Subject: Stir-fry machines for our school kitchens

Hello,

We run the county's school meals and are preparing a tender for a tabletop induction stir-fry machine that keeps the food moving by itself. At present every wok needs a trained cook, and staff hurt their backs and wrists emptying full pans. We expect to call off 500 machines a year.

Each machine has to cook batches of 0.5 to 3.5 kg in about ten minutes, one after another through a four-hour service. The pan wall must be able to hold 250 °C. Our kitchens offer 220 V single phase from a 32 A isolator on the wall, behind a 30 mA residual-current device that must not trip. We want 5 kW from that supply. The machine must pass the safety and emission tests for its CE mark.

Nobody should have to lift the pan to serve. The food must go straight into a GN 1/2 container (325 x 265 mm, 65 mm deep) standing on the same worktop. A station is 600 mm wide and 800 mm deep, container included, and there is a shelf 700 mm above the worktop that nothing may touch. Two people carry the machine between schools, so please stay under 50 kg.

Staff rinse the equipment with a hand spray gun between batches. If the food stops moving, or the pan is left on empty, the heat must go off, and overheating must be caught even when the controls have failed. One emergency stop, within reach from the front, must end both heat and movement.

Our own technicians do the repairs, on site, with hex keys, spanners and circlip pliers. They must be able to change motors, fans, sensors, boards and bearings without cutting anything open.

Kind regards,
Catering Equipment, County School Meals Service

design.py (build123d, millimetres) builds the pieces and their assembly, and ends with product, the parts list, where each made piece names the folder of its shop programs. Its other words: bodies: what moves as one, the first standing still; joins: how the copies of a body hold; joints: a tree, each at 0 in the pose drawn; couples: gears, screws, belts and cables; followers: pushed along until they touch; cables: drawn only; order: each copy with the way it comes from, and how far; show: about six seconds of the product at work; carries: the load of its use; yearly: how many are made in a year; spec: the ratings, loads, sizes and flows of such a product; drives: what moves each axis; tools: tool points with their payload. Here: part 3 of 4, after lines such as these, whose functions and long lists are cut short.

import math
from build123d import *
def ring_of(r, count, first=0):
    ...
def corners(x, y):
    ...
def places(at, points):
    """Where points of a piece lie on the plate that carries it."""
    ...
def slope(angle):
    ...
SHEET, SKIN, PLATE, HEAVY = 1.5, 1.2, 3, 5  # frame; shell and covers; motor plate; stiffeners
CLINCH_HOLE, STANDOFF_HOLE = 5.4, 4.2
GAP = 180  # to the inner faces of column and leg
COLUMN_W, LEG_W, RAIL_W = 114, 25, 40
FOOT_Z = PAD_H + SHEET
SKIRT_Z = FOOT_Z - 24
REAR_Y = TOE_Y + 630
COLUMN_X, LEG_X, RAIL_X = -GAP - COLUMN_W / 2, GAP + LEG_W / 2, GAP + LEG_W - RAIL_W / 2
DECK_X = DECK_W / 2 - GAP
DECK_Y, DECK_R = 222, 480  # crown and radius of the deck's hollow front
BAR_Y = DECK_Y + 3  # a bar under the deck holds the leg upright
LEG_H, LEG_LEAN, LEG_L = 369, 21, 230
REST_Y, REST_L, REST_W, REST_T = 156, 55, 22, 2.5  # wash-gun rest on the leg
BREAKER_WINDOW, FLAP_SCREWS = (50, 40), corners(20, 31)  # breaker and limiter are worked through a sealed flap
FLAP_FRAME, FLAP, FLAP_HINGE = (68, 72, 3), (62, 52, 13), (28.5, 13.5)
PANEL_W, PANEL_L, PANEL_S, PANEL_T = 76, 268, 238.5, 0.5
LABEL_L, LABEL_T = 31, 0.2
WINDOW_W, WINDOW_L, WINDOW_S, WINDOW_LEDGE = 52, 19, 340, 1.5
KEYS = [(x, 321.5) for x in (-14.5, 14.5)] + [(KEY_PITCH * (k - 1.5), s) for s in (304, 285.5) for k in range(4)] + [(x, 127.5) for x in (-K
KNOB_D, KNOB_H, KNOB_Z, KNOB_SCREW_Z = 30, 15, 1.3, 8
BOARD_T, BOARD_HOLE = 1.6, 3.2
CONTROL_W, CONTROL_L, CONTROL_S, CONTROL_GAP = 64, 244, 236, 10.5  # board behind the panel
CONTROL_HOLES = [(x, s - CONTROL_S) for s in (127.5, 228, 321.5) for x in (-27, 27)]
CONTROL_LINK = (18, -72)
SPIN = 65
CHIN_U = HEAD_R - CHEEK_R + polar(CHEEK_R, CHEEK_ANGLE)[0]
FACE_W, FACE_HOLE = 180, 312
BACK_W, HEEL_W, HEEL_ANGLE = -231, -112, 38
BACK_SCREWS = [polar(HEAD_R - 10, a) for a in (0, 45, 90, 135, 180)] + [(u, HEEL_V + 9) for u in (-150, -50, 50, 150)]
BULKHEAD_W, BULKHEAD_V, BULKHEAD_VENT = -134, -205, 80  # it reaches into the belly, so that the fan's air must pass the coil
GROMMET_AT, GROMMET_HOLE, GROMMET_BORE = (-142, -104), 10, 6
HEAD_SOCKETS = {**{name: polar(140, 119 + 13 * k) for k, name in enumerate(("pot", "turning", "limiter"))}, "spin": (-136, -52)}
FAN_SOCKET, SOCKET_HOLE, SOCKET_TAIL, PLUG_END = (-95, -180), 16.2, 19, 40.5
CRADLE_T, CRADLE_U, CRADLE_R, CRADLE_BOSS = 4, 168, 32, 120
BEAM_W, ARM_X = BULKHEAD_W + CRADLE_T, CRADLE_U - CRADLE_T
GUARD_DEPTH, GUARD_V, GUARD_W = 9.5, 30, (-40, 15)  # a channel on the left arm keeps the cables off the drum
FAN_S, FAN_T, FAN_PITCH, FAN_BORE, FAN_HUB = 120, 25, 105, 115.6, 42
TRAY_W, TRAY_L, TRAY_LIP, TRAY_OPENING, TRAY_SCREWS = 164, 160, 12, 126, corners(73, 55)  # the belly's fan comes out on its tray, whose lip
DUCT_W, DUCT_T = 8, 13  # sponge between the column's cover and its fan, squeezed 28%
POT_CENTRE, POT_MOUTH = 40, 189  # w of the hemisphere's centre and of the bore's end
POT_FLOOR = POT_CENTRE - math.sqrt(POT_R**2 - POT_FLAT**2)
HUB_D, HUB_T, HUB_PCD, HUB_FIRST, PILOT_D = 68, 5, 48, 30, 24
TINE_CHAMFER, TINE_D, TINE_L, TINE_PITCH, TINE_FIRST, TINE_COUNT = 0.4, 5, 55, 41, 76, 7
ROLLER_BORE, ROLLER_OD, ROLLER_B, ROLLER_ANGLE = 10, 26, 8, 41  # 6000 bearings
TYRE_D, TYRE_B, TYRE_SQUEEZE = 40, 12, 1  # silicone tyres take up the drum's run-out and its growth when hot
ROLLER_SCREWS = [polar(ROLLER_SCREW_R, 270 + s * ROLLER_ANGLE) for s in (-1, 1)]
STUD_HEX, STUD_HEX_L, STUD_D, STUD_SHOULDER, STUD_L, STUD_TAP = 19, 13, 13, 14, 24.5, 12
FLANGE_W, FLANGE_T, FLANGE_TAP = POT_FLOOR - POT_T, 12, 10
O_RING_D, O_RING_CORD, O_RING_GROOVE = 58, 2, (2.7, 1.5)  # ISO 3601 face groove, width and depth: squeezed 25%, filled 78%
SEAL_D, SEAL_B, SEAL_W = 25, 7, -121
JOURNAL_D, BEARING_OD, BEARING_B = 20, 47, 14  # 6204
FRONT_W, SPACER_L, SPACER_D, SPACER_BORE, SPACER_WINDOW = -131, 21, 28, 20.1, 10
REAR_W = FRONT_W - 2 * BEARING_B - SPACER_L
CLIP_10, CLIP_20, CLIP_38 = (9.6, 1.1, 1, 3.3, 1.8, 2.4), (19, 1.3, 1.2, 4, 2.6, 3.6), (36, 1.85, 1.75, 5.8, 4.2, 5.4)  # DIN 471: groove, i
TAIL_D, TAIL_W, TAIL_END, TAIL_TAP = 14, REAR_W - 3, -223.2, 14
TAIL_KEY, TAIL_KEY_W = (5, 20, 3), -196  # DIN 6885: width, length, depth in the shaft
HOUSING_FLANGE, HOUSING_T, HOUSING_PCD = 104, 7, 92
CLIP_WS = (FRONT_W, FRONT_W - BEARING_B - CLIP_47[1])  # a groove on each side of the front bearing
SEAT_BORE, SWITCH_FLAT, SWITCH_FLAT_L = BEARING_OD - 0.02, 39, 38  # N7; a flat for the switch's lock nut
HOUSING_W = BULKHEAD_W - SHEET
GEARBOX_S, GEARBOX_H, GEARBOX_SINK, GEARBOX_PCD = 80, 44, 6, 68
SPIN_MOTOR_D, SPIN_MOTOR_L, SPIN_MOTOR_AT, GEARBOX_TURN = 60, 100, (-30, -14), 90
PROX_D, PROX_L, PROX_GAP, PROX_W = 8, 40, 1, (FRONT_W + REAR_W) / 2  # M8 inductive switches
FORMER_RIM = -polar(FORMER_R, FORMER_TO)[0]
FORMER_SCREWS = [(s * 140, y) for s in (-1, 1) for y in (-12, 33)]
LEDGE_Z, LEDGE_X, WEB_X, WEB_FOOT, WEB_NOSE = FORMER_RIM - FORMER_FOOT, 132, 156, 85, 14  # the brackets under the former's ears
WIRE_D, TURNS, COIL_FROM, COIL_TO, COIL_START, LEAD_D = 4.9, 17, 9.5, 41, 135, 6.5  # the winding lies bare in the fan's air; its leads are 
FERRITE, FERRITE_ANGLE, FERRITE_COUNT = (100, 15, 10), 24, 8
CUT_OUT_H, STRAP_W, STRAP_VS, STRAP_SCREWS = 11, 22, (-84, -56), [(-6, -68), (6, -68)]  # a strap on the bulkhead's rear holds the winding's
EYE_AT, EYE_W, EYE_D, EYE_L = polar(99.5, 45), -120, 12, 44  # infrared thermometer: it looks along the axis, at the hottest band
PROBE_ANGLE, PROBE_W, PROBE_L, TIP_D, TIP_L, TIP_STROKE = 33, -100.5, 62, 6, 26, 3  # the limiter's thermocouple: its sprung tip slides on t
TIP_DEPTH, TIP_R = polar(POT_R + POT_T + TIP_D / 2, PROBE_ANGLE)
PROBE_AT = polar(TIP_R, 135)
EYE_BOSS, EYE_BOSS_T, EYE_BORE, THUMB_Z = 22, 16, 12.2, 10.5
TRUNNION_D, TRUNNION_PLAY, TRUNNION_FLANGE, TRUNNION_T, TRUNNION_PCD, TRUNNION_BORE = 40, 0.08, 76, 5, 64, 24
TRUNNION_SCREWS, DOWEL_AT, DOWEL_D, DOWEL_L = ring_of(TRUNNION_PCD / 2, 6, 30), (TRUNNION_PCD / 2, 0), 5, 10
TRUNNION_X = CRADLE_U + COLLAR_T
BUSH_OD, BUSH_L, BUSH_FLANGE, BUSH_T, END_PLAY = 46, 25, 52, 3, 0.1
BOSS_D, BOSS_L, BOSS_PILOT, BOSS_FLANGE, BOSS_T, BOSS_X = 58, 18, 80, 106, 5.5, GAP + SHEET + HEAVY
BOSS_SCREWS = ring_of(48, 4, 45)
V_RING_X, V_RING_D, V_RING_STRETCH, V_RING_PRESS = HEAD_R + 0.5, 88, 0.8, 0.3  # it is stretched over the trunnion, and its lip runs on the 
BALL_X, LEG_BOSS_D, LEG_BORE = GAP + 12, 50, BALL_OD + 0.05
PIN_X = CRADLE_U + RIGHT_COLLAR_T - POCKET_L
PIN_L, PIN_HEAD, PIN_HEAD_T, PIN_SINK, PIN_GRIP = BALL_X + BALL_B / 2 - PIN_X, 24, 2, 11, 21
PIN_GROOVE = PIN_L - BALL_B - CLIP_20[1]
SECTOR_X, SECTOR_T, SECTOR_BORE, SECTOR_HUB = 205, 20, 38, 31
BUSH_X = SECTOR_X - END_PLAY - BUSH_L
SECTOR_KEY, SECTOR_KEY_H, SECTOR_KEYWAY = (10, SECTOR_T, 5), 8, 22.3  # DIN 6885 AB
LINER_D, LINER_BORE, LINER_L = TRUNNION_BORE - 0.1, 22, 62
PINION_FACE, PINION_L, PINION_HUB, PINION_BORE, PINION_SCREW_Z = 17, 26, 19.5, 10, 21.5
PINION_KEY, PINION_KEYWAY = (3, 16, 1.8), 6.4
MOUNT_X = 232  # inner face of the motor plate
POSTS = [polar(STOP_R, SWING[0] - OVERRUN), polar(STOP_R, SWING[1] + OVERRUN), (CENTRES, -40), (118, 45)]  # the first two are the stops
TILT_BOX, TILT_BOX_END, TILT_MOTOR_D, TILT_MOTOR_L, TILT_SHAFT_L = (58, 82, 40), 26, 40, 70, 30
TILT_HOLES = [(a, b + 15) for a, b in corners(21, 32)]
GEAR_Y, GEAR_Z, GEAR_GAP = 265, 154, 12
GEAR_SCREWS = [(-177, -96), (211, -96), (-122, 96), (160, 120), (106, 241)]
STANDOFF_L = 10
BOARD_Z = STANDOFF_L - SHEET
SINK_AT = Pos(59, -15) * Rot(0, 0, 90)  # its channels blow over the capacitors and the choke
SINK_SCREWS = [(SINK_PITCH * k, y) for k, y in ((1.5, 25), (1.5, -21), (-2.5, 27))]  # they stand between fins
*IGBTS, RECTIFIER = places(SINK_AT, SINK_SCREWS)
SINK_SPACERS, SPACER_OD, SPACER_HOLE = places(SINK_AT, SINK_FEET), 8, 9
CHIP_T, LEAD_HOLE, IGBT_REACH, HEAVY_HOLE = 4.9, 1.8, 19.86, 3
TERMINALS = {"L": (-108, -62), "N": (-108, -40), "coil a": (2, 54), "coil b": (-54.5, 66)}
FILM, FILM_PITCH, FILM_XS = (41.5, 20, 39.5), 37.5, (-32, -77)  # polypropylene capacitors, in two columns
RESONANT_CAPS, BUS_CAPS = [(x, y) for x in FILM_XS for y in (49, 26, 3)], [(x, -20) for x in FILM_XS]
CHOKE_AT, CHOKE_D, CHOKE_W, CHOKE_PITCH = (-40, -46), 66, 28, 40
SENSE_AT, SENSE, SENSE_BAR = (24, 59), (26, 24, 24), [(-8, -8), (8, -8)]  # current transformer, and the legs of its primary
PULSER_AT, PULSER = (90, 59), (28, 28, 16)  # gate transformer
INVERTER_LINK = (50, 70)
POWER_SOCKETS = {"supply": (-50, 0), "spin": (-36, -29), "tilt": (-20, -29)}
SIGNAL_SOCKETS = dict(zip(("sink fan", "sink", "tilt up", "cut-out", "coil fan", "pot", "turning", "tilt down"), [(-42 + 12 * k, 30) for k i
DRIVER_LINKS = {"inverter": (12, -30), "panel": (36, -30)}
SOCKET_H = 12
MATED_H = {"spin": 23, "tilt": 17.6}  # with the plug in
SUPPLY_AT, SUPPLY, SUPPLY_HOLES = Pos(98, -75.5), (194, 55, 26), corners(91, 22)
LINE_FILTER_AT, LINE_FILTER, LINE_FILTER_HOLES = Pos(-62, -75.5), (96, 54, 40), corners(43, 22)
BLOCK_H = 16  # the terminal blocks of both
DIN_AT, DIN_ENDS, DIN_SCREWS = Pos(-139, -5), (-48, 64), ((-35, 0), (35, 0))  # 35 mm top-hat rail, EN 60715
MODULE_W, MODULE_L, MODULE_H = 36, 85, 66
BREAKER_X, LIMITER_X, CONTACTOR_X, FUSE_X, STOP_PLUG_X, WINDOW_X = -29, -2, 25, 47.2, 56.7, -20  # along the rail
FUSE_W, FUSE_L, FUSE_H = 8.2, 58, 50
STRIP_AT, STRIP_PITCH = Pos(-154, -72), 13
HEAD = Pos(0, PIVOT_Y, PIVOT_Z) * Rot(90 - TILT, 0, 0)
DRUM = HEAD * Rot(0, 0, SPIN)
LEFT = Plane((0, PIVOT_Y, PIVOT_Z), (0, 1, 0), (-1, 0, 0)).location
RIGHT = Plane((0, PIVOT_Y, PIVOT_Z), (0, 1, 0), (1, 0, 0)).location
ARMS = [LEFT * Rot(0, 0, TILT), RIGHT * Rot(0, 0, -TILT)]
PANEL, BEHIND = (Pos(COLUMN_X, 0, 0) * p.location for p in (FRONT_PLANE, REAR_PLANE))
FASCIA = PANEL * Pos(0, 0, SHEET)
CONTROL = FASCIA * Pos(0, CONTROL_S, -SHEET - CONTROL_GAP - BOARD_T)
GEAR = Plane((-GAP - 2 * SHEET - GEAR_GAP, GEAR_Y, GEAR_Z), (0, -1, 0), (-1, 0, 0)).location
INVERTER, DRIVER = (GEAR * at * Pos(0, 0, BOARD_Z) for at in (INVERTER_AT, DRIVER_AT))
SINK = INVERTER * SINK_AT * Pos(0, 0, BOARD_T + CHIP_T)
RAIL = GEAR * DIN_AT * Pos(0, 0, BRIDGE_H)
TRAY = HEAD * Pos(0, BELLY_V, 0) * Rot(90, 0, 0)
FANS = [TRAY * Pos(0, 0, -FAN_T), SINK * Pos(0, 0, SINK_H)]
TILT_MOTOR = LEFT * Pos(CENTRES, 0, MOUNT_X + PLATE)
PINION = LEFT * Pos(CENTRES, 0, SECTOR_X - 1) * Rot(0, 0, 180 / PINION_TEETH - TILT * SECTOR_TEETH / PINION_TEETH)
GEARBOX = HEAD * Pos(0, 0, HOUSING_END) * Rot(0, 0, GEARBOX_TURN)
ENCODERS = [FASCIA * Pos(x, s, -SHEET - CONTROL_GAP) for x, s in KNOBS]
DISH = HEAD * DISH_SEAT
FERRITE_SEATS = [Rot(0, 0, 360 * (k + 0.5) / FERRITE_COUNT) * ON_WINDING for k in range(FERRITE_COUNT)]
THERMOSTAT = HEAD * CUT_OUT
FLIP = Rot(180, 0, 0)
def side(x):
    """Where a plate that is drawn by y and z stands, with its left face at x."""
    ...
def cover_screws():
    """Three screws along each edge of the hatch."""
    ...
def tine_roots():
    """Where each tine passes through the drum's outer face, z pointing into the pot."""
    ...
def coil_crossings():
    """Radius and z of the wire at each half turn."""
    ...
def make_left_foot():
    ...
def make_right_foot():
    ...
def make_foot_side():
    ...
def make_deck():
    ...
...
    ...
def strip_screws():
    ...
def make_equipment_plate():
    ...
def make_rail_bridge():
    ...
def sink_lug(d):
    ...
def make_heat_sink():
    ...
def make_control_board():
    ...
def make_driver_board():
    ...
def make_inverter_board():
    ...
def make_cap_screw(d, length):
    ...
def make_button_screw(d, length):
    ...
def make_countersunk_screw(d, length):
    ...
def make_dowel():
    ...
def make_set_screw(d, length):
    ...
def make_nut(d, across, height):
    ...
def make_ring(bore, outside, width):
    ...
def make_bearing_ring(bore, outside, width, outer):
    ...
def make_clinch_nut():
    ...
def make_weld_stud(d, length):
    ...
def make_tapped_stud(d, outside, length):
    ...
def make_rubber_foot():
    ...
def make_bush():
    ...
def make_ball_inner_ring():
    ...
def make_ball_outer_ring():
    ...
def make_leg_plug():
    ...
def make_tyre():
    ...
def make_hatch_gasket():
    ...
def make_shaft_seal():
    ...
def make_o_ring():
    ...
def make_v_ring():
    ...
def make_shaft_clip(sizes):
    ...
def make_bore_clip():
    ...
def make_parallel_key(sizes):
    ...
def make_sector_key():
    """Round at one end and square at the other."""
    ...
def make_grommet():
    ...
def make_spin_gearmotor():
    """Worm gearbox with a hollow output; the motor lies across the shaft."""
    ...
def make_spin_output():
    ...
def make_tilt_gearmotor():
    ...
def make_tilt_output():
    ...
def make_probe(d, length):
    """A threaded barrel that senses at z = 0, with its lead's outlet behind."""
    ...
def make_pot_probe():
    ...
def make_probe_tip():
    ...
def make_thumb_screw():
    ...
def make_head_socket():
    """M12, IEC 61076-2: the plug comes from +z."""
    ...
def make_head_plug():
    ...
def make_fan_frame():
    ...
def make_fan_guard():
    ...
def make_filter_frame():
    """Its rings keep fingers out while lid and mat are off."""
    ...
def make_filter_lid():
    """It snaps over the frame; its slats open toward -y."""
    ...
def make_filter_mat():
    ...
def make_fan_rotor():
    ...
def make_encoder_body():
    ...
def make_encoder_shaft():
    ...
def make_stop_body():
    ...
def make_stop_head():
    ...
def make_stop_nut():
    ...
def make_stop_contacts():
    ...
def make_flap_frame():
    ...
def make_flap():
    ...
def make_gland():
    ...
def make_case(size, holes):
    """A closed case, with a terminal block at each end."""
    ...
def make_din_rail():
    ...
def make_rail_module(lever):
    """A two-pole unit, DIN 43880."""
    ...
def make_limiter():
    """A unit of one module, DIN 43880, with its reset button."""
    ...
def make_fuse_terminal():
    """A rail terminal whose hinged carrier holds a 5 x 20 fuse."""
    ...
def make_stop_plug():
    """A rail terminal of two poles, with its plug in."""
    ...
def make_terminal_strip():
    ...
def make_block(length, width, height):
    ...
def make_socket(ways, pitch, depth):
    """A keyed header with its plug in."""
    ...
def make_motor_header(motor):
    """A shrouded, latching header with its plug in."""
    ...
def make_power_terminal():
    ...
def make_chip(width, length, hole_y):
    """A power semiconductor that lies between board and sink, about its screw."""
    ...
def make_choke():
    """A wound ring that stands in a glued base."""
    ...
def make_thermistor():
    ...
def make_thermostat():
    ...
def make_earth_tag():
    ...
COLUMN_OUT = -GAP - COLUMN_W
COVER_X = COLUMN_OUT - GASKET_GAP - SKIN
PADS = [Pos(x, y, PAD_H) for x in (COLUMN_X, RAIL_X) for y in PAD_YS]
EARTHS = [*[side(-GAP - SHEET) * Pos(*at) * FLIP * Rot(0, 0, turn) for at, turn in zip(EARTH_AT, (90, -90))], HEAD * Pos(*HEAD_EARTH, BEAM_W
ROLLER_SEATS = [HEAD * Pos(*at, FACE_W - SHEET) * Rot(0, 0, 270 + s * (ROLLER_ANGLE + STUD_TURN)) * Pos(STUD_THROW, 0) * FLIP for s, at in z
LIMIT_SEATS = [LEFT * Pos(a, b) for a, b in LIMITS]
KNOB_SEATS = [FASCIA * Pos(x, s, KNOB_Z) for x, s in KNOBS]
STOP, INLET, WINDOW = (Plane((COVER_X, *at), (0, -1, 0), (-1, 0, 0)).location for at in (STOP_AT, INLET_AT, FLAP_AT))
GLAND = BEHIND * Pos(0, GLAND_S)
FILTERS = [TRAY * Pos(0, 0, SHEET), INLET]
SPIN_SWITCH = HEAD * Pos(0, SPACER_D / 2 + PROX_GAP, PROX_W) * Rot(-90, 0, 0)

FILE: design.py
EYE, PROBE, TIP = (HEAD * Pos(*at, w) * FLIP for at, w in ((EYE_AT, EYE_W), (PROBE_AT, PROBE_W), (PROBE_AT, POT_CENTRE - TIP_DEPTH)))
SENSOR_SEATS = [HEAD * Pos(*at, HOUSING_W) * FLIP * Rot(0, 0, turn) for at, turn in ((EYE_AT, 0), (PROBE_AT, 180))]
SOCKET_SEATS = {"coil fan": HEAD * Pos(*FAN_SOCKET, BULKHEAD_W), **{name: HEAD * Pos(*at, HOUSING_W) * FLIP for name, at in HEAD_SOCKETS.items()}}
*SIGNAL_SEATS, MOTOR_SEAT = SOCKET_SEATS.values()
SINK_SENSOR, SINK_EARTH = SINK * sink_lug(3) * Rot(0, 0, 180), SINK * sink_lug(5) * Rot(0, 0, 90)
PANEL_PLUG = CONTROL * Pos(*CONTROL_LINK) * FLIP
FAN_SCREWS = corners(FAN_PITCH / 2, FAN_PITCH / 2)

if __name__ == "__main__":
    post, tine, key, knob, film, gate_socket = make_post(), make_tine(), make_key(), make_knob(), make_block(*FILM), make_socket(6, 2.5, 5.8)
    belly_side, roller_stud, clinch_nut, rubber_foot = make_belly_side(), make_roller_stud(), make_clinch_nut(), make_rubber_foot()
    fan_frame, fan_rotor, encoder_body, encoder_shaft = make_fan_frame(), make_fan_rotor(), make_encoder_body(), make_encoder_shaft()
    cover_screw, fan_screw, plate_screw, board_screw = make_button_screw(4, 8), make_button_screw(4, 35), make_cap_screw(5, 10), make_button_screw(3, 6)
    switch, switch_nut, earth_tag, earth_nut = make_probe(PROX_D, PROX_L), make_nut(PROX_D, 13, 4), make_earth_tag(), make_nut(5, 8, 6)
    stud, link_socket, flange_screw = make_weld_stud(5, 12), make_socket(4, 2.5, 5.8), make_button_screw(5, 10)
    head_socket, head_plug, filter_frame, filter_mat, filter_lid = make_head_socket(), make_head_plug(), make_filter_frame(), make_filter_mat(), make_filter_lid()
    assembly = Compound(children=[
        Pos(COLUMN_X, 0, 0) * make_left_foot(),  # Left foot-1
        Pos(RAIL_X, 0, 0) * make_right_foot(),  # Right foot-1
        side(RAIL_X - RAIL_W / 2) * make_foot_side(),  # Foot side-1
        Pos(DECK_X, 0, 0) * make_deck(),  # Deck-1
        Pos(DECK_X, DECK_Y, SKIRT_Z) * make_deck_fascia(),  # Deck fascia-1
        Pos(DECK_X, BAR_Y + HEAVY, SKIRT_Z) * Rot(90, 0, 0) * make_cross_bar(),  # Cross bar-1
        Pos(RAIL_X, BAR_Y + HEAVY, SKIRT_Z) * Rot(90, 0, 0) * make_foot_rib(),  # Foot rib-1
        Pos(COLUMN_X, 0, 0) * make_column_wrap(),  # Column wrap-1
        side(-GAP - SHEET) * make_column_wall(),  # Column wall-1
        side(COLUMN_OUT) * make_column_frame(),  # Column frame-1
        side(COLUMN_OUT) * make_hatch_gasket(),  # Hatch gasket-1
        side(COVER_X) * make_column_cover(),  # Column cover-1
        *[side(COLUMN_OUT + SHEET) * Pos(*at) * clinch_nut for at in cover_screws()],  # Column nut

        *[side(COVER_X) * Pos(*at) * FLIP * cover_screw for at in cover_screws()],  # Column screw
        *[side(COVER_X + SKIN) * Pos(*at) * clinch_nut for at in cover_nuts()],  # Cover nut
        INLET * Pos(0, 0, -SKIN) * FLIP * make_ring(FAN_BORE, FAN_BORE + 2 * DUCT_W, DUCT_T),  # Fan seal-1
        *[INLET * Pos(x, y, SHEET) * make_button_screw(4, 6) for x, y in FAN_SCREWS],  # Filter screw
        WINDOW * make_flap_frame(),  # Flap frame-1
        WINDOW * make_flap(),  # Flap-1
        *[WINDOW * Pos(x, y, FLAP_FRAME[2]) * cover_screw for x, y in FLAP_SCREWS],  # Flap screw
        Pos(LEG_X, 0, 0) * make_leg_wrap(),  # Leg wrap-1
        side(GAP + LEG_W - SHEET) * make_leg_outer_plate(),  # Leg outer plate-1
        side(GAP) * make_leg_inner_plate(),  # Leg inner plate-1
        Pos(LEG_X, REST_Y, FOOT_Z + LEG_H) * make_gun_rest(),  # Gun rest-1
        *[at * FLIP * stud for at in PADS],  # Foot stud
        *[at * rubber_foot for at in PADS],  # Rubber foot
        RIGHT * Pos(0, 0, GAP) * make_leg_boss(),  # Leg boss-1
        RIGHT * Pos(0, 0, BALL_X) * make_ball_outer_ring(),  # Leg bearing outer ring-1
        RIGHT * Pos(0, 0, GAP + LEG_W) * make_leg_plug(),  # Leg plug-1
        LEFT * Pos(0, 0, BOSS_X) * make_pivot_boss(),  # Pivot boss-1
        LEFT * Pos(0, 0, BUSH_X + BUSH_T) * FLIP * make_bush(),  # Bush-1
        *[LEFT * Pos(a, b, BOSS_X + BOSS_T) * flange_screw for a, b in BOSS_SCREWS],  # Boss screw
        LEFT * Pos(0, 0, GAP + SHEET) * make_backing_plate(),  # Backing plate-1
        *[LEFT * Pos(a, b, BOSS_X) * post for a, b in POSTS],  # Post
        LEFT * Pos(0, 0, MOUNT_X) * make_motor_plate(),  # Motor plate-1
        *[LEFT * Pos(a, b, MOUNT_X + PLATE) * plate_screw for a, b in POSTS],  # Post screw
        TILT_MOTOR * make_tilt_gearmotor(),  # Tilt gearmotor-1
        *[TILT_MOTOR * Pos(a, b, -PLATE) * FLIP * plate_screw for a, b in TILT_HOLES],  # Tilt motor screw
        PINION * Pos(0, 0, MOUNT_X + PLATE - SECTOR_X + 1) * make_tilt_output(),  # Tilt output-1
        PINION * make_pinion(),  # Pinion-1
        PINION * Pos(PINION_BORE / 2 - PINION_KEY[2], 0, 12) * Rot(0, 90, 0) * make_parallel_key(PINION_KEY),  # Pinion key-1
        PINION * Pos(-PINION_BORE / 2 - 4.99, 0, PINION_SCREW_Z) * Rot(0, -90, 0) * make_set_screw(4, 5),  # Pinion screw-1
        *[at * Pos(0, 0, SECTOR_X + SECTOR_T + PROX_GAP) * switch for at in LIMIT_SEATS],  # Limit switch
        *[at * Pos(0, 0, MOUNT_X - 4) * switch_nut for at in LIMIT_SEATS],  # Inner switch nut
        *[at * Pos(0, 0, MOUNT_X + PLATE) * switch_nut for at in LIMIT_SEATS],  # Outer switch nut
        ARMS[0] * Pos(0, 0, CRADLE_U) * make_collar(),  # Collar-1
        ARMS[0] * Pos(*DOWEL_AT, CRADLE_U) * make_dowel(),  # Trunnion dowel-1
        ARMS[0] * Pos(0, 0, TRUNNION_X) * make_left_trunnion(),  # Left trunnion-1
        *[ARMS[0] * Pos(a, b, TRUNNION_X + TRUNNION_T) * flange_screw for a, b in TRUNNION_SCREWS],  # Trunnion screw
        ARMS[0] * Pos(0, 0, V_RING_X) * make_v_ring(),  # Trunnion seal-1
        ARMS[0] * Pos(0, 0, TRUNNION_X) * make_ring(LINER_BORE, LINER_D, LINER_L),  # Cable liner-1
        ARMS[1] * Pos(0, 0, CRADLE_U) * make_right_collar(),  # Right collar-1
        ARMS[1] * Pos(0, 0, PIN_X) * make_right_trunnion(),  # Right trunnion-1
        ARMS[1] * Pos(0, 0, BALL_X) * make_ball_inner_ring(),  # Leg bearing inner ring-1
        ARMS[1] * Pos(0, 0, PIN_X + PIN_GROOVE + 0.05) * make_shaft_clip(CLIP_20),  # Trunnion clip-1
        ARMS[1] * Pos(0, 0, PIN_X + PIN_GRIP) * make_cap_screw(6, 30),  # Right trunnion screw-1
        ARMS[0] * Pos(0, 0, SECTOR_X) * make_sector(),  # Sector-1
        ARMS[0] * Pos(SECTOR_BORE / 2 - SECTOR_KEY[2], 0, SECTOR_X + SECTOR_T / 2) * Rot(0, 90, 0) * make_sector_key(),  # Sector key-1
        ARMS[0] * Pos(0, 0, SECTOR_X + SECTOR_T + 0.05) * make_shaft_clip(CLIP_38),  # Sector clip-1
        HEAD * make_face_plate(),  # Face plate-1
        HEAD * Pos(0, 0, FACE_W) * make_mouth_ring(),  # Mouth ring-1
        *[HEAD * side(u) * belly_side for u in (-CHIN_U, CHIN_U - SKIN)],  # Belly side
        HEAD * make_shell(),  # Shell-1
        HEAD * Pos(0, 0, HOUSING_W) * make_bulkhead(),  # Bulkhead-1
        HEAD * make_cradle(),  # Cradle-1
        HEAD * Pos(-ARM_X, 0, GUARD_W[0]) * Rot(0, 0, -90) * make_cable_guard(),  # Cable guard-1
        HEAD * Pos(0, 0, BACK_W) * make_back_frame(),  # Back frame-1
        HEAD * Pos(0, 0, BACK_W - SKIN) * make_back_cover(),  # Back cover-1
        *[HEAD * Pos(u, v, BACK_W + SHEET) * clinch_nut for u, v in BACK_SCREWS],  # Back nut
        *[HEAD * Pos(u, v, BACK_W - SKIN) * FLIP * cover_screw for u, v in BACK_SCREWS],  # Back screw
        HEAD * Pos(*GROMMET_AT, HOUSING_W) * make_grommet(),  # Grommet-1
        *[at * make_sensor_boss() for at in SENSOR_SEATS],  # Sensor boss
        *[at * Pos(EYE_D / 2 + 10, 0, THUMB_Z) * Rot(0, 90, 0) * make_thumb_screw() for at in SENSOR_SEATS],  # Sensor screw
        *[at * Pos(0, 0, EYE_BOSS_T + z) * make_nut(EYE_D, 17, 4) for at in SENSOR_SEATS for z in (0, 4)],  # Thermometer nut
        EYE * make_probe(EYE_D, EYE_L),  # Pot thermometer-1
        PROBE * make_pot_probe(),  # Pot probe-1
        TIP * make_probe_tip(),  # Probe tip-1
        *[at * head_socket for at in SIGNAL_SEATS],  # Head socket
        *[at * head_plug for at in SIGNAL_SEATS],  # Head plug
        MOTOR_SEAT * head_socket,  # Motor socket-1
        MOTOR_SEAT * head_plug,  # Motor plug-1
        *[at * Pos(0, 0, -SHEET) * FLIP * make_nut(16, 19, 3) for at in SOCKET_SEATS.values()],  # Socket nut
        TRAY * make_fan_tray(),  # Fan tray-1
        *[TRAY * Pos(x, y, -SHEET) * FLIP * clinch_nut for x, y in TRAY_SCREWS],  # Tray nut
        *[TRAY * Pos(x, y, SHEET) * cover_screw for x, y in TRAY_SCREWS],  # Tray screw
        *[at * fan_frame for at in FANS],  # Fan frame
        *[at * fan_rotor for at in FANS],  # Fan rotor
        *[at * filter_frame for at in FILTERS],  # Filter frame
        *[at * Pos(0, 0, SHEET) * filter_mat for at in FILTERS],  # Filter mat
        *[at * filter_lid for at in FILTERS],  # Filter lid
        FANS[0] * FLIP * make_fan_guard(),  # Fan guard-1
        *[FILTERS[0] * Pos(x, y, SHEET) * make_button_screw(4, 40) for x, y in FAN_SCREWS],  # Coil fan screw
        *[FANS[0] * Pos(x, y, -SHEET) * FLIP * make_nut(4, 7, 5) for x, y in FAN_SCREWS],  # Coil fan nut
        *[at * roller_stud for at in ROLLER_SEATS],  # Roller stud
        *[HEAD * Pos(u, v, FACE_W) * flange_screw for u, v in ROLLER_SCREWS],  # Roller screw
        *[at * Pos(0, 0, STUD_SHOULDER) * make_bearing_ring(ROLLER_BORE, 15.1, ROLLER_B, False) for at in ROLLER_SEATS],  # Roller inner ring
        *[at * Pos(0, 0, STUD_SHOULDER) * make_ring(15.2, ROLLER_OD, ROLLER_B) for at in ROLLER_SEATS],  # Roller outer ring
        *[at * Pos(0, 0, STUD_SHOULDER + (ROLLER_B - TYRE_B) / 2) * make_tyre() for at in ROLLER_SEATS],  # Roller tyre
        *[at * Pos(0, 0, STUD_SHOULDER + ROLLER_B + 0.05) * make_shaft_clip(CLIP_10) for at in ROLLER_SEATS],  # Roller clip
        HEAD * make_bearing_housing(),  # Bearing housing-1
        *[HEAD * Pos(u, v, HOUSING_W - HOUSING_T) * FLIP * make_cap_screw(5, 12) for u, v in ring_of(HOUSING_PCD / 2, 4, 45)],  # Housing screw
        *[HEAD * Pos(0, 0, w) * make_bearing_ring(28.7, BEARING_OD, BEARING_B, True) for w in (REAR_W, FRONT_W - BEARING_B)],  # Bearing outer ring
        *[HEAD * Pos(0, 0, w) * make_bearing_ring(JOURNAL_D, 28.6, BEARING_B, False) for w in (REAR_W, FRONT_W - BEARING_B)],  # Bearing inner ring
        DRUM * Pos(0, 0, REAR_W + BEARING_B) * make_bearing_spacer(),  # Bearing spacer-1
        *[HEAD * Pos(0, 0, w + 0.05) * make_bore_clip() for w in CLIP_WS],  # Housing clip
        HEAD * Pos(0, 0, SEAL_W) * FLIP * make_shaft_seal(),  # Shaft seal-1
        DRUM * make_drum_shaft(),  # Drum shaft-1
        DRUM * Pos(0, 0, REAR_W - 0.05) * FLIP * make_shaft_clip(CLIP_20),  # Shaft clip-1
        DRUM * Pos(TAIL_D / 2 - TAIL_KEY[2], 0, TAIL_KEY_W) * Rot(0, 90, 0) * make_parallel_key(TAIL_KEY),  # Shaft key-1
        GEARBOX * make_spin_gearmotor(),  # Spin gearmotor-1
        GEARBOX * Rot(0, 0, SPIN - GEARBOX_TURN) * make_spin_output(),  # Spin output-1
        *[GEARBOX * Pos(u, v, GEARBOX_SINK - GEARBOX_H) * FLIP * make_cap_screw(5, 50) for u, v in ring_of(GEARBOX_PCD / 2, 4, 45)],  # Spin motor screw
        DRUM * Pos(0, 0, TAIL_END) * FLIP * make_ring(5.3, 20, 1.2),  # Tail washer-1
        DRUM * Pos(0, 0, TAIL_END - 1.2) * FLIP * flange_screw,  # Tail screw-1
        SPIN_SWITCH * switch,  # Spin switch-1
        HEAD * Pos(0, SWITCH_FLAT, PROX_W) * Rot(-90, 0, 0) * switch_nut,  # Spin switch nut-1
        DISH * make_left_coil_bracket(),  # Left coil bracket-1
        DISH * make_right_coil_bracket(),  # Right coil bracket-1
        *[DISH * Pos(x, y, LEDGE_Z - SHEET) * FLIP * clinch_nut for x, y in FORMER_SCREWS],  # Former nut
        DISH * make_coil_former(),  # Coil former-1
        DISH * Rot(0, 0, COIL_START) * make_coil(),  # Coil-1
        DISH * make_heat_barrier(),  # Heat barrier-1
        *[DISH * at * make_block(*FERRITE) for at in FERRITE_SEATS],  # Ferrite bar
        THERMOSTAT * make_thermostat(),  # Coil cut-out-1
        HEAD * make_coil_strap(),  # Coil strap-1
        *[HEAD * Pos(u, v, BULKHEAD_W) * clinch_nut for u, v in STRAP_SCREWS],  # Strap nut
        *[HEAD * Pos(u, v, HOUSING_W - SKIN) * FLIP * cover_screw for u, v in STRAP_SCREWS],  # Strap screw
        *[DISH * Pos(x, y, FORMER_RIM) * make_button_screw(4, 10) for x, y in FORMER_SCREWS],  # Former screw
        DRUM * make_drum(),  # Drum-1
        *[DRUM * at * Pos(0, 0, -TINE_CHAMFER) * tine for at in tine_roots()],  # Tine
        DRUM * Pos(0, 0, FLANGE_W - O_RING_GROOVE[1] / 2) * make_o_ring(),  # Hub seal-1
        DRUM * Pos(0, 0, POT_FLOOR) * make_hub_plate(),  # Hub plate-1
        *[DRUM * Pos(x, y, POT_FLOOR + HUB_T) * make_countersunk_screw(5, 14) for x, y in ring_of(HUB_PCD / 2, 6, HUB_FIRST)],  # Hub screw
        PANEL * make_panel_plate(),  # Panel plate-1
        FASCIA * make_panel(),  # Panel-1
        PANEL * Pos(0, PANEL_S - (PANEL_L + LABEL_L) / 2) * make_label(),  # Label-1
        FASCIA * Pos(0, WINDOW_S) * make_display_window(),  # Display window-1
        *[FASCIA * Pos(x, s, -SHEET - CONTROL_GAP) * key for x, s in KEYS],  # Key
        *[at * knob for at in KNOB_SEATS],  # Knob
        *[at * Pos(0, -13.5, KNOB_SCREW_Z) * Rot(90, 0, 0) * make_set_screw(4, 12) for at in KNOB_SEATS],  # Knob screw
        *[at * encoder_body for at in ENCODERS],  # Encoder body
        *[at * encoder_shaft for at in ENCODERS],  # Encoder shaft
        CONTROL * make_control_board(),  # Control board-1
        *[CONTROL * Pos(x, y, BOARD_T + CONTROL_GAP + SHEET) * FLIP * make_ring(3, STANDOFF_HOLE, CONTROL_GAP + SHEET) for x, y in CONTROL_HOLES],  # Control standoff
        *[CONTROL * Pos(x, y) * FLIP * board_screw for x, y in CONTROL_HOLES],  # Control screw
        *[GEAR * Pos(x, y, -SHEET - GEAR_GAP) * make_tapped_stud(5, 8, GEAR_GAP) for x, y in GEAR_SCREWS],  # Equipment stud
        GEAR * make_equipment_plate(),  # Equipment plate-1
        *[GEAR * Pos(x, y) * plate_screw for x, y in GEAR_SCREWS],  # Equipment screw
        *[GEAR * Pos(x, y, -SHEET) * make_ring(3, STANDOFF_HOLE, STANDOFF_L) for x, y in standoff_places()],  # Standoff
        *[GEAR * Pos(x, y, -SHEET) * FLIP * clinch_nut for x, y in supply_screws() + bridge_screws() + strip_screws()],  # Equipment nut
        INVERTER * make_inverter_board(),  # Inverter board-1
        DRIVER * make_driver_board(),  # Driver board-1
        *[GEAR * Pos(x, y, BOARD_Z + BOARD_T) * board_screw for x, y in standoff_places()],  # Board screw
        *[INVERTER * Pos(x, y, BOARD_T) * make_chip(16, 21, -4.5) for x, y in IGBTS],  # IGBT
        INVERTER * Pos(*RECTIFIER, BOARD_T) * make_chip(30, 20, 0),  # Rectifier-1
        *[INVERTER * Pos(x, y, -BOARD_Z) * make_ring(4.3, SPACER_OD, BOARD_Z + BOARD_T + CHIP_T) for x, y in SINK_SPACERS],  # Sink spacer
        *[INVERTER * Pos(x, y, -STANDOFF_L) * FLIP * make_button_screw(4, 25) for x, y in SINK_SPACERS],  # Sink bolt
        SINK * make_heat_sink(),  # Heat sink-1
        *[INVERTER * Pos(x, y) * FLIP * make_button_screw(3, 12) for x, y in places(SINK_AT, SINK_SCREWS)],  # Sink screw
        SINK_SENSOR * make_thermistor(),  # Sink thermistor-1
        SINK_SENSOR * Pos(0, 0, 0.6) * board_screw,  # Thermistor screw-1
        *[FANS[1] * Pos(x, y, FAN_T) * fan_screw for x, y in FAN_SCREWS],  # Sink fan screw
        *[INVERTER * Pos(x, y, BOARD_T) * make_power_terminal() for x, y in TERMINALS.values()],  # Power terminal
        *[INVERTER * Pos(x, y, BOARD_T) * film for x, y in RESONANT_CAPS],  # Resonant capacitor
        *[INVERTER * Pos(x, y, BOARD_T) * film for x, y in BUS_CAPS],  # Bus capacitor
        INVERTER * Pos(*CHOKE_AT, BOARD_T) * make_choke(),  # Choke-1
        INVERTER * Pos(*SENSE_AT, BOARD_T) * make_block(*SENSE),  # Current transformer-1
        INVERTER * Pos(*PULSER_AT, BOARD_T) * make_block(*PULSER),  # Gate transformer-1
        DRIVER * Pos(*POWER_SOCKETS["supply"], BOARD_T) * make_socket(2, 3.96, 8.5),  # Power socket-1
        DRIVER * Pos(*POWER_SOCKETS["spin"], BOARD_T) * make_motor_header("spin"),  # Spin socket-1
        DRIVER * Pos(*POWER_SOCKETS["tilt"], BOARD_T) * make_motor_header("tilt"),  # Tilt socket-1
        *[DRIVER * Pos(x, y, BOARD_T) * make_socket(3, 2.5, 5.8) for x, y in SIGNAL_SOCKETS.values()],  # Signal socket
        *[at * link_socket for at in (DRIVER * Pos(*DRIVER_LINKS["panel"], BOARD_T), PANEL_PLUG)],  # Link socket
        *[at * gate_socket for at in (DRIVER * Pos(*DRIVER_LINKS["inverter"], BOARD_T), INVERTER * Pos(*INVERTER_LINK, BOARD_T))],  # Gate socket
        GEAR * SUPPLY_AT * make_case(SUPPLY, SUPPLY_HOLES),  # Power supply-1
        GEAR * LINE_FILTER_AT * make_case(LINE_FILTER, LINE_FILTER_HOLES),  # Line filter-1
        *[GEAR * Pos(x, y, SHEET) * cover_screw for x, y in supply_screws()],  # Supply screw
        GEAR * DIN_AT * make_rail_bridge(),  # Rail bridge-1
        *[GEAR * Pos(x, y, SHEET) * cover_screw for x, y in bridge_screws()],  # Bridge screw
        *[RAIL * Pos(x, y, -SHEET) * FLIP * clinch_nut for x, y in DIN_SCREWS],  # Rail nut
        RAIL * make_din_rail(),  # Rail-1
        *[RAIL * Pos(x, y, 1) * cover_screw for x, y in DIN_SCREWS],  # Rail screw
        RAIL * Pos(CONTACTOR_X, 0) * make_rail_module(False),  # Contactor-1
        RAIL * Pos(BREAKER_X, 0) * make_rail_module(True),  # Breaker-1
        RAIL * Pos(LIMITER_X, 0) * make_limiter(),  # Limiter-1
        RAIL * Pos(FUSE_X, 0) * make_fuse_terminal(),  # Control fuse-1
        RAIL * Pos(STOP_PLUG_X, 0) * make_stop_plug(),  # Stop plug-1
        GEAR * STRIP_AT * make_terminal_strip(),  # Terminal strip-1
        *[GEAR * Pos(x, y, 10) * make_cap_screw(4, 16) for x, y in strip_screws()],  # Strip screw
        *[at * stud for at in EARTHS],  # Earth stud
        *[at * Pos(0, 0, 0.8) * earth_tag for at in EARTHS],  # Earth tag
        SINK_EARTH * earth_tag,  # Earth tag
        SINK_EARTH * Pos(0, 0, 1) * make_button_screw(5, 8),  # Sink earth screw-1
        *[at * Pos(0, 0, 1.8) * earth_nut for at in EARTHS],  # Earth nut
        GLAND * make_gland(),  # Cable gland-1
        GLAND * Pos(0, 0, -SHEET) * FLIP * make_nut(25, 32, 6),  # Gland nut-1
        STOP * make_stop_body(),  # Stop body-1
        STOP * make_stop_head(),  # Stop head-1
        STOP * Pos(0, 0, 2 - SKIN) * make_stop_nut(),  # Stop nut-1
        STOP * make_stop_contacts(),  # Stop contacts-1
    ])


def copies(name, *numbers):
    """Copies by name: all up to one number, or a range."""
    first, last = (1, *numbers) if len(numbers) == 1 else numbers
    return [f"{name}-{k}" for k in range(first, last + 1)]


def point(at, x=0, y=0, z=0):
    return [round(v, 3) for v in (at * Pos(x, y, z)).position]


def way(at, x=0, y=0, z=1):
    return [round(v, 6) for v in (at * Pos(x, y, z)).position - at.position]


def on(body, at):
    """Stations of a cable in a piece's own coordinates."""
    return lambda x=0, y=0, z=0: (body, (at * Pos(x, y, z)).position)


def cable(d, finish, *stations):
    """A cable that runs straight from station to station and rounds each corner by 3.3 diameters."""
    runs = [(b - a).normalized() for (_, a), (_, b) in zip(stations, stations[1:])]
    through = [(*stations[0], runs[0])]
    for (body, spot), before, after in zip(stations[1:], runs, runs[1:]):
        reach = 3.3 * d * slope(before.get_angle(after) / 2)
        through += [(body, spot - before * reach, before), (body, spot + after * reach, after)]
    through.append((*stations[-1], runs[-1]))
    return {"d": d, "finish": finish, "through": [[body, [round(v, 2) for v in spot], [round(v, 4) for v in run]] for body, spot, run in through]}


in_head, in_gear, at_gland, at_stop = on("head", HEAD), on("frame", GEAR), on("frame", GLAND), on("frame", STOP)
on_rail = on("frame", RAIL)
on_strip, on_supply, on_filter = (on("frame", GEAR * at) for at in (STRIP_AT, SUPPLY_AT, LINE_FILTER_AT))
POLE_Z, STRIP_Z, SUPPLY_Z, SUPPLY_END, FILTER_END = 30, 5, 10, SUPPLY[0] / 2 - 1, LINE_FILTER[0] / 2 - 6
THICK_U, THIN_U = -ARM_X + 4.5, -ARM_X + 6  # where cables lie in the guard


def plug(board_, at, height, top=SOCKET_H):
    """The last two stations: over a socket or terminal, and down into it."""
    return [on("frame", board_)(*at, z) for z in (height - BOARD_Z, BOARD_T + top)]


def signal(name, height):
    return plug(DRIVER, SIGNAL_SOCKETS[name], height)


def head_plug_way(name, out):
    """The last two stations of a lead that ends in its plug."""
    return [on("head", SOCKET_SEATS[name])(z=PLUG_END + z) for z in (out, 0)]


def head_socket_way(name, out):
    """The first two stations of the cable behind a socket."""
    return [on("head", SOCKET_SEATS[name])(z=-SOCKET_TAIL - z) for z in (0, out)]


def trunnion_way(v, w, u, height):
    """From the guard through the hollow trunnion, where the cable twists, into the column."""
    _, y, z = point(HEAD, 0, v, w)
    return [in_head(u, v, w), in_gear(GEAR_Y - y, z - GEAR_Z, height)]


def pole(unit_x, side_, end, out=0, z=POLE_Z):
    """A terminal of the breaker or the contactor."""
    return on_rail(unit_x + 9 * side_, end * (MODULE_L / 2 + out), z)


def strip(number, end, out=0, z=STRIP_Z):
    return on_strip(end * (11.5 + out), number * STRIP_PITCH, z)


def narrow(unit_x, length, end, out=0, z=20):
    """A terminal of the fuse, the stop's plug or the limiter."""
    return on_rail(unit_x, end * (length / 2 + out), z)


def filter_way(number, end, height):
    """Down into a terminal of the line filter."""
    return [on_filter(end * FILTER_END, 9 * number, z) for z in (height, BLOCK_H)]


(INNER_R, INNER_Z), *_, (OUTER_R, OUTER_Z) = coil_crossings()

cut_out, eye, probe, spin_switch, lead = (on("head", at) for at in (THERMOSTAT, EYE, PROBE, SPIN_SWITCH, DISH * Rot(0, 0, COIL_START)))
frame_earth, frame_bond, head_earth = (on(body, at) for body, at in zip(("frame", "frame", "head"), EARTHS))
sink_earth, sink_sensor = on("frame", SINK_EARTH), on("frame", SINK_SENSOR)
spin_motor = on("head", GEARBOX * Pos(SPIN_MOTOR_AT[0] - SPIN_MOTOR_D / 2, -GEARBOX_S / 2 - SPIN_MOTOR_L + 15, SPIN_MOTOR_AT[1]))
CORD_END = at_gland(z=-22)
BROWN, BLUE, EARTH, BLACK, GREY, WHITE = "brown plastic", "blue plastic", "#9db52c plastic", "black rubber", "grey plastic", "white plastic"

# Rails
#   220 V AC, 24 A: cord of 3 x 4 mm2 from an isolator on the wall, terminal block, breaker C32 with a 30 mA trip, contactor 40 A, line filter 30 A; feeds the inverter
#   220 V AC, 1 A: from the breaker through the control fuse T4A and the stop button, on its plug; feeds the power supply and the limiter, and through the limiter's contact the contactor's coil
#   310 V peak, unsmoothed, 23 A: the inverter's rectifier and choke; feeds its half bridge
#   24 V DC, 5.3 A (7.8 A peak) of the power supply's 8.4 A, with its minus earthed; feeds both motors, the fans and the sensors
#   15 V DC, 0.08 A: the driver's regulator; feeds the gate driver, which gives the gate transformer 290 V us each way at 26 kHz
#   5 V DC, 0.5 A: the driver's step-down converter; feeds the control board and the driver's logic
# Loads and inputs; all leads in the head have silicone insulation
#   Coil, 5 kW, 57 A at 31 kHz: the inverter's half bridge, by two sleeved litz leads of 12 mm2 through the trunnion. It resonates at 25 to 30 kHz, by the pot's steel and heat
#     The controller starts at 45 kHz, and comes down until it has the power, 60 A, or a current that lags by only 20 degrees
#   Spin motor, 3.5 A (7 A peak): the driver's MOSFET chopper, socket "spin", 2 x 1 mm2 through the trunnion
#   Tilt motor, 1 A (2.5 A peak): the driver's H-bridge, socket "tilt", 2 x 0.5 mm2. It runs only while Rise or Fall is held and the
#     spin motor takes under 4.5 A; its shunt stops it when the current jumps, as it does when the belly meets a dish
#   Fans, 0.28 A each: sockets "coil fan" and "sink fan"; the heat stops without their tacho pulses, or at 90 C on the input "sink"
#   Limit switches and spin switch: inputs "tilt up", "tilt down" and "turning"; the heat stops after 2 s without a pulse
#   Thermometer: input "pot", where a broken lead reads 400 C; the controller holds 250 C, and stops the heat if the reading doesn't answer to it within one turn
#   Without the controller, the gate driver is shut off by the coil's cut-out, by a rail under 18 V, by a current that leads, and by comparators at 280 C on the pot and 145 A in the coil
#   Pot probe: the limiter, by a type K cable. At 280 C, or with a broken probe, it drops the contactor until its button is pressed; drives and fans run on
#   Knobs' encoders and keys: on the control board, which the link "panel" reaches. The heat ends when Fall is pressed, and after 12 minutes without a touch
#   Stop button: drops the contactor and the power supply, so that it cuts the heat and both drives
cables = [
    # Mains
    cable(13.5, BLACK, *[("frame", Vector(COLUMN_X, REAR_Y + y, 6.75)) for y in (150, 60)], at_gland(z=75), CORD_END),
    *[cable(4, colour, at_gland(4.5 * number, 0, -22), at_gland(4.5 * number, 0, -32), strip(number, -1, 11), strip(number, -1)) for number, colour in ((1, BROWN), (0, BLUE), (-1, EARTH))],
    *[cable(4, colour, strip(number, 1), strip(number, 1, reach), strip(number, 1, reach, rise), pole(BREAKER_X, side_, -1, out), pole(BREAKER_X, side_, -1))
      for number, side_, reach, rise, out, colour in ((1, 1, 14, 40, 18, BROWN), (0, -1, 14, 45, 30, BLUE))],
    *[cable(4, colour, *[pole(x, side_, 1, out, z) for x, out in ((BREAKER_X, 0), (BREAKER_X, 14), (CONTACTOR_X, 14), (CONTACTOR_X, 0))]) for side_, z, colour in ((1, POLE_Z - 2, BROWN), (-1, POLE_Z + 3, BLUE))],
    *[cable(4, colour, pole(CONTACTOR_X, side_, -1), pole(CONTACTOR_X, side_, -1, out), *filter_way(number, -1, height)) for side_, number, out, height, colour in ((1, 1, 16, 36, BROWN), (-1, 0, 24, 38, BLUE))],
    *[cable(4, colour, *filter_way(number, 1, height)[::-1], *plug(INVERTER, TERMINALS[name], height)) for number, name, height, colour in ((1, "L", 56, BROWN), (0, "N", 66, BLUE))],
    cable(3, BROWN, pole(CONTACTOR_X, 1, 1, 0, 38), pole(CONTACTOR_X, 1, 1, 21, 38), narrow(FUSE_X, FUSE_L, 1, 30), narrow(FUSE_X, FUSE_L, 1)),
    cable(2.4, BROWN, *[narrow(x, FUSE_L, -1, out, z) for x, out, z in ((FUSE_X, 0, 20), (FUSE_X, 9, 20), (STOP_PLUG_X, 9, 34), (STOP_PLUG_X, 0, 34))]),
    *[cable(2.4, BROWN, narrow(STOP_PLUG_X + x, 20, 1, 0, 54), narrow(STOP_PLUG_X + x, 20, 1, out, 54), in_gear(*bend), in_gear(*rise), at_stop(2 * x, -38, -39), at_stop(2 * x, -19, -39))
      for x, out, bend, rise in ((-2.5, 30, (-60, 62, 90), (30, 100, 88)), (2.5, 22, (-55, 55, 90), (35, 94, 88)))],
    cable(2.4, BROWN, narrow(STOP_PLUG_X, FUSE_L, -1, 0, 16), narrow(STOP_PLUG_X, FUSE_L, -1, 24, 16), narrow(LIMITER_X + 4.5, MODULE_L, -1, 10, 20), narrow(LIMITER_X + 4.5, MODULE_L, -1, 0, 20)),
    cable(2.4, BROWN, *[narrow(x, MODULE_L, -1, out, 42) for x, out in ((LIMITER_X + 4.5, 0), (LIMITER_X + 4.5, 9), (CONTACTOR_X, 9), (CONTACTOR_X, 0))]),
    *[cable(2.4, BLUE, pole(CONTACTOR_X, -1, 1, 0, z), pole(CONTACTOR_X, -1, 1, 9, z), narrow(x, MODULE_L, 1, 9, 9), narrow(x, MODULE_L, 1, 0, 9)) for z, x in ((26, CONTACTOR_X), (22, LIMITER_X))],
    cable(5.5, BLACK, narrow(LIMITER_X - 4.5, MODULE_L, -1, 0, 44), narrow(LIMITER_X - 4.5, MODULE_L, -1, 46, 44), *[on_supply(-SUPPLY_END + 5, 4, z) for z in (70, BLOCK_H)]),
    # Earth
    cable(4, EARTH, strip(-1, 1), strip(-1, 1, 15), strip(-1, 1, 11, 42), in_gear(-170, -100, 50), in_gear(-200, -100, 12), frame_earth(50, 0, 3.3), frame_earth(17, 0, 3.3)),
    cable(3, EARTH, on_strip(11.5, -STRIP_PITCH - 3.5, STRIP_Z), on_filter(-FILTER_END - 5, -11, STRIP_Z)),
    cable(3, EARTH, on_filter(FILTER_END + 5, -9, SUPPLY_Z), on_supply(-SUPPLY_END, -9, SUPPLY_Z)),
    cable(2.4, EARTH, on_supply(SUPPLY_END, -9, SUPPLY_Z), on_supply(SUPPLY_END + 14.5, -9, SUPPLY_Z), on_supply(SUPPLY_END + 9, -29, 8), on_supply(SUPPLY_HOLES[1][0] + 3, SUPPLY_HOLES[1][1], 3)),
    cable(3.4, EARTH, sink_earth(17, 0, 2.5), sink_earth(36, 0, 2.5), in_gear(-35, 84, 85), in_gear(-105, 92, 85), in_gear(-140, 175, 45), frame_bond(44, 4, 3.3), frame_bond(17, 3.4, 3.3)),
    # In the head, to the plugs
    cable(6, BLACK, spin_motor(), spin_motor(-30), in_head(-95, -90, -205), *head_plug_way("spin", 28)),
    cable(3, BLACK, spin_switch(z=PROX_L), spin_switch(z=PROX_L + 30), *head_plug_way("turning", 22)),
    cable(3, GREY, eye(z=EYE_L), eye(z=EYE_L + 26), *head_plug_way("pot", 16)),
    cable(3, WHITE, probe(z=PROBE_L), probe(z=PROBE_L + 28), *head_plug_way("limiter", 16)),
    cable(3, BLACK, *[on("head", FANS[0])(-FAN_S / 2 - out, 40, 2) for out in (0, 20)], in_head(-90, -205, 100), in_head(-110, -195, 70), *head_plug_way("coil fan", 25)),
    # Through the trunnion
    cable(LEAD_D, WHITE, lead(INNER_R, 0, INNER_Z), lead(45, 0, -167), lead(85, 0, -150), lead(135, -10, -131), in_head(-150, 8, -108), in_head(THICK_U, 6.5, -62), *trunnion_way(6, -2.5, THICK_U, 72), *plug(INVERTER, TERMINALS["coil b"], 74)),
    cable(LEAD_D, WHITE, lead(OUTER_R, 0, OUTER_Z), lead(130, 2, -123), in_head(-150, -2, -98), in_head(THICK_U, -0.5, -60), *trunnion_way(-0.5, -4.5, THICK_U, 64), in_gear(2, 135, 66), *plug(INVERTER, TERMINALS["coil a"], 66)),
    cable(6, BLACK, *head_socket_way("spin", 14), in_head(THICK_U, -7.5, -60), *trunnion_way(-7, -2.5, THICK_U, 64), in_gear(100, 172, 68), *plug(DRIVER, POWER_SOCKETS["spin"], 66, MATED_H["spin"])),
    cable(3, WHITE, cut_out(z=18), cut_out(z=30), in_head(-110, -115, -105), in_head(-142, -70, -85), in_head(THIN_U, -15, -48), in_head(THIN_U, -14, -8.5), *trunnion_way(-8.5, 2.5, THIN_U - 0.5, 53), *signal("cut-out", 50)),
    cable(3, BLACK, *head_socket_way("coil fan", 11.5), *[in_head(*GROMMET_AT, w) for w in (-160, -118)], in_head(-149, -66, -80), in_head(THIN_U, -22, -48), in_head(THIN_U, -21, 0), *trunnion_way(-5, 6.5, THIN_U, 54), *signal("coil fan", 50)),
    cable(3, GREY, *head_socket_way("pot", 25), in_head(-140, 75, -62), in_head(THIN_U, 26, -46), in_head(THIN_U, 25, 18.5), *trunnion_way(-1.5, 8.5, THIN_U + 0.5, 54), *signal("pot", 50)),
    cable(3, BLACK, *head_socket_way("turning", 22), in_head(THIN_U, 22, -52), in_head(THIN_U, 21.5, 4), *trunnion_way(2, 8.5, THIN_U, 54), *signal("turning", 50)),
    cable(3, WHITE, *head_socket_way("limiter", 18), in_head(THIN_U, 18, -58), in_head(THIN_U, 17.5, -3), *trunnion_way(6, 6.5, THIN_U, 92), in_gear(-112, 165, 92),
          narrow(LIMITER_X, MODULE_L, 1, 30, 44), narrow(LIMITER_X, MODULE_L, 1, 0, 44)),
    cable(3.4, EARTH, head_earth(17, 0, 3.3), head_earth(40, 0, 3.3), in_head(THIN_U, 14, -70), in_head(THIN_U, 13.5, -12), *trunnion_way(-2.5, 2.5, THIN_U - 1, 86),
          in_gear(-115, 205, 85), in_gear(-148, 200, 40), frame_bond(54, 0, 3.3), frame_bond(17, 0, 3.3)),
    # In the column
    cable(4, BLACK, on("frame", TILT_MOTOR)(0, TILT_BOX[1] - TILT_BOX_END + TILT_MOTOR_L, 20), in_gear(-73, 48, 60), in_gear(-40, 48, 60), in_gear(-38, 116, 52), in_gear(50, 110, 50), in_gear(118, 110, 50), *plug(DRIVER, POWER_SOCKETS["tilt"], 50, MATED_H["tilt"])),
    *[cable(3, BLACK, *[on("frame", at)(z=SECTOR_X + SECTOR_T + PROX_GAP + PROX_L + out) for out in (0, 11)], in_gear(48, y, 82), in_gear(48, y, 45), *signal(name, 45))
      for at, name, y in zip(LIMIT_SEATS, ("tilt down", "tilt up"), (222, 156))],
    cable(3, BLACK, *[on("frame", FANS[1])(FAN_S / 2 + out, 6, 2) for out in (0, 14)], in_gear(92, 100, 40), *signal("sink fan", 40)),
    cable(2.4, BLACK, sink_sensor(13, 0, 2), sink_sensor(23, 0, 2), in_gear(98, 105, 46), in_gear(92, 140, 42), *signal("sink", 42)),
    cable(5.5, GREY, on_supply(SUPPLY_END, 4, SUPPLY_Z), on_supply(SUPPLY_END + 20, 4, SUPPLY_Z), in_gear(210, -40, 50), in_gear(172, 20, 58), in_gear(168, 100, 58), *plug(DRIVER, POWER_SOCKETS["supply"], 58)),
    cable(4.5, GREY, *plug(INVERTER, INVERTER_LINK, 38)[::-1], in_gear(150, 102, 38), in_gear(152, 160, 42), *plug(DRIVER, DRIVER_LINKS["inverter"], 42)),
    cable(4, GREY, *plug(DRIVER, DRIVER_LINKS["panel"], 50)[::-1], in_gear(158, 150, 50), in_gear(174, 70, 34), *[on("frame", PANEL_PLUG)(z=SOCKET_H + out) for out in (17, 0)]),
]

# ---- The product


def made(name, material="stainless steel 304", finish="brushed stainless steel", **more):
    return {name: {"folder": name.lower().replace(" ", "_"), "material": material, "finish": finish, **more}}


def bought(name, what, finish="stainless steel", material=None, **more):
    return {name: {"bought": what, "finish": finish, **({"material": material} if material else {}), **more}}


def thread(male, d, pitch, start, end):
    return {"male": male, "d": d, "pitch": pitch, "from": list(start), "to": list(end)}


def axial(male, d, pitch, z0, z1):
    return [thread(male, d, pitch, (0, 0, z0), (0, 0, z1))]


def put(names, direction=None, travel=30, **more):
    step = {"put": [names] if isinstance(names, str) else list(names), **more}
    return {**step, "from": direction, "travel": travel} if direction else step


def moved(names, *moves):
    """Copies that come in by several straight moves, listed from their place outward."""
    return put(names, path=[list(move) for move in moves])


STEEL = "stainless steel 304"
SHEET_PIECES = ["Left foot", "Right foot", "Foot side", "Deck", "Deck fascia", "Cross bar", "Foot rib", "Column wrap", "Column wall", "Column frame", "Column cover", "Leg wrap", "Leg outer plate", "Leg inner plate", "Gun rest",
                "Backing plate", "Motor plate", "Face plate", "Belly side", "Shell", "Bulkhead", "Cradle", "Back frame", "Back cover", "Mouth ring", "Cable guard", "Panel plate",
                "Fan tray", "Left coil bracket", "Right coil bracket", "Coil strap"]
TURNED_PIECES = ["Leg boss", "Post", "Left trunnion", "Right trunnion", "Collar", "Right collar", "Sensor boss", "Roller stud", "Drum shaft", "Hub plate", "Tine"]
# All screws are A2; those in the head, the drum and the tilt drive are set with threadlocker. Clinch nuts and standoffs are of the hardened kind for stainless sheet
SCREWS = {"ISO7380 M4x8": ["Column screw", "Back screw", "Supply screw", "Rail screw", "Bridge screw", "Tray screw", "Flap screw", "Strap screw"], "ISO7380 M4x6": ["Filter screw"], "ISO7380 M4x10": ["Former screw"], "ISO7380 M4x25": ["Sink bolt"],
          "ISO7380 M4x35": ["Sink fan screw"], "ISO7380 M4x40": ["Coil fan screw"], "ISO7380 M5x10": ["Tail screw", "Roller screw", "Trunnion screw", "Boss screw"],
          "ISO7380 M5x8": ["Sink earth screw"], "ISO7380 M3x6": ["Control screw", "Board screw", "Thermistor screw"], "ISO7380 M3x12": ["Sink screw"], "ISO4762 M5x10": ["Post screw", "Tilt motor screw", "Equipment screw"],
          "ISO4762 M5x12": ["Housing screw"], "ISO4762 M6x30": ["Right trunnion screw"], "ISO4762 M5x50": ["Spin motor screw"], "ISO4762 M4x16": ["Strip screw"], "ISO10642 M5x14": ["Hub screw"],
          "ISO4026 M4x5": ["Pinion screw"], "ISO4026 M4x12": ["Knob screw"], "ISO10511 M4": ["Coil fan nut"], "ISO7040 M5": ["Earth nut"], "ISO2338 5x10": ["Trunnion dowel"],
          "CLINCH M4": ["Column nut", "Back nut", "Equipment nut", "Cover nut", "Tray nut", "Former nut", "Rail nut", "Strap nut"], "STANDOFF M3x10": ["Standoff"], "STANDOFF M3x12": ["Control standoff"]}
SPIN_UNIT = "worm gear motor 24 V 60 W, 60 to 1, 45 rpm, 6.5 N m, hollow output 14 mm"
TILT_UNIT = "worm gear motor 24 V 15 W, self-locking, 10 rpm, 6 N m, 82 x 58, shaft 10 mm"
FAN_UNIT, ENCODER_UNIT = "axial fan with brushless motor and tacho, 120 x 120 x 25, 24 V 7 W, 190 m3/h", "rotary encoder 11 mm, 20 detents, 20 pulses, flatted shaft 6"
STOP_UNIT, SWITCH_UNIT = "emergency stop button 22 mm, 40 mm head, twist release, 2 NC", "inductive proximity switch M8 x 1, 2 mm, 24 V, NPN"
ROLLER_UNIT, BALL_UNIT = "roller 40 x 12 with a silicone tyre, 60 Shore A, on a sealed ball bearing 10 x 26 x 8", "spherical plain bearing GE20, 20 x 35 x 16, stainless, PTFE-lined"
FILTER_UNIT, FLAP_UNIT = "fan filter 120: guard frame, washable mat and louvred snap-on lid", "hinged inspection window for 3 rail modules, with gaskets and catch, IP65"
PROBE_UNIT = "sliding surface thermocouple, type K, insulated, to 500 C: barrel M12 x 1, sprung graphite tip 6, 3 N"

pieces = {}
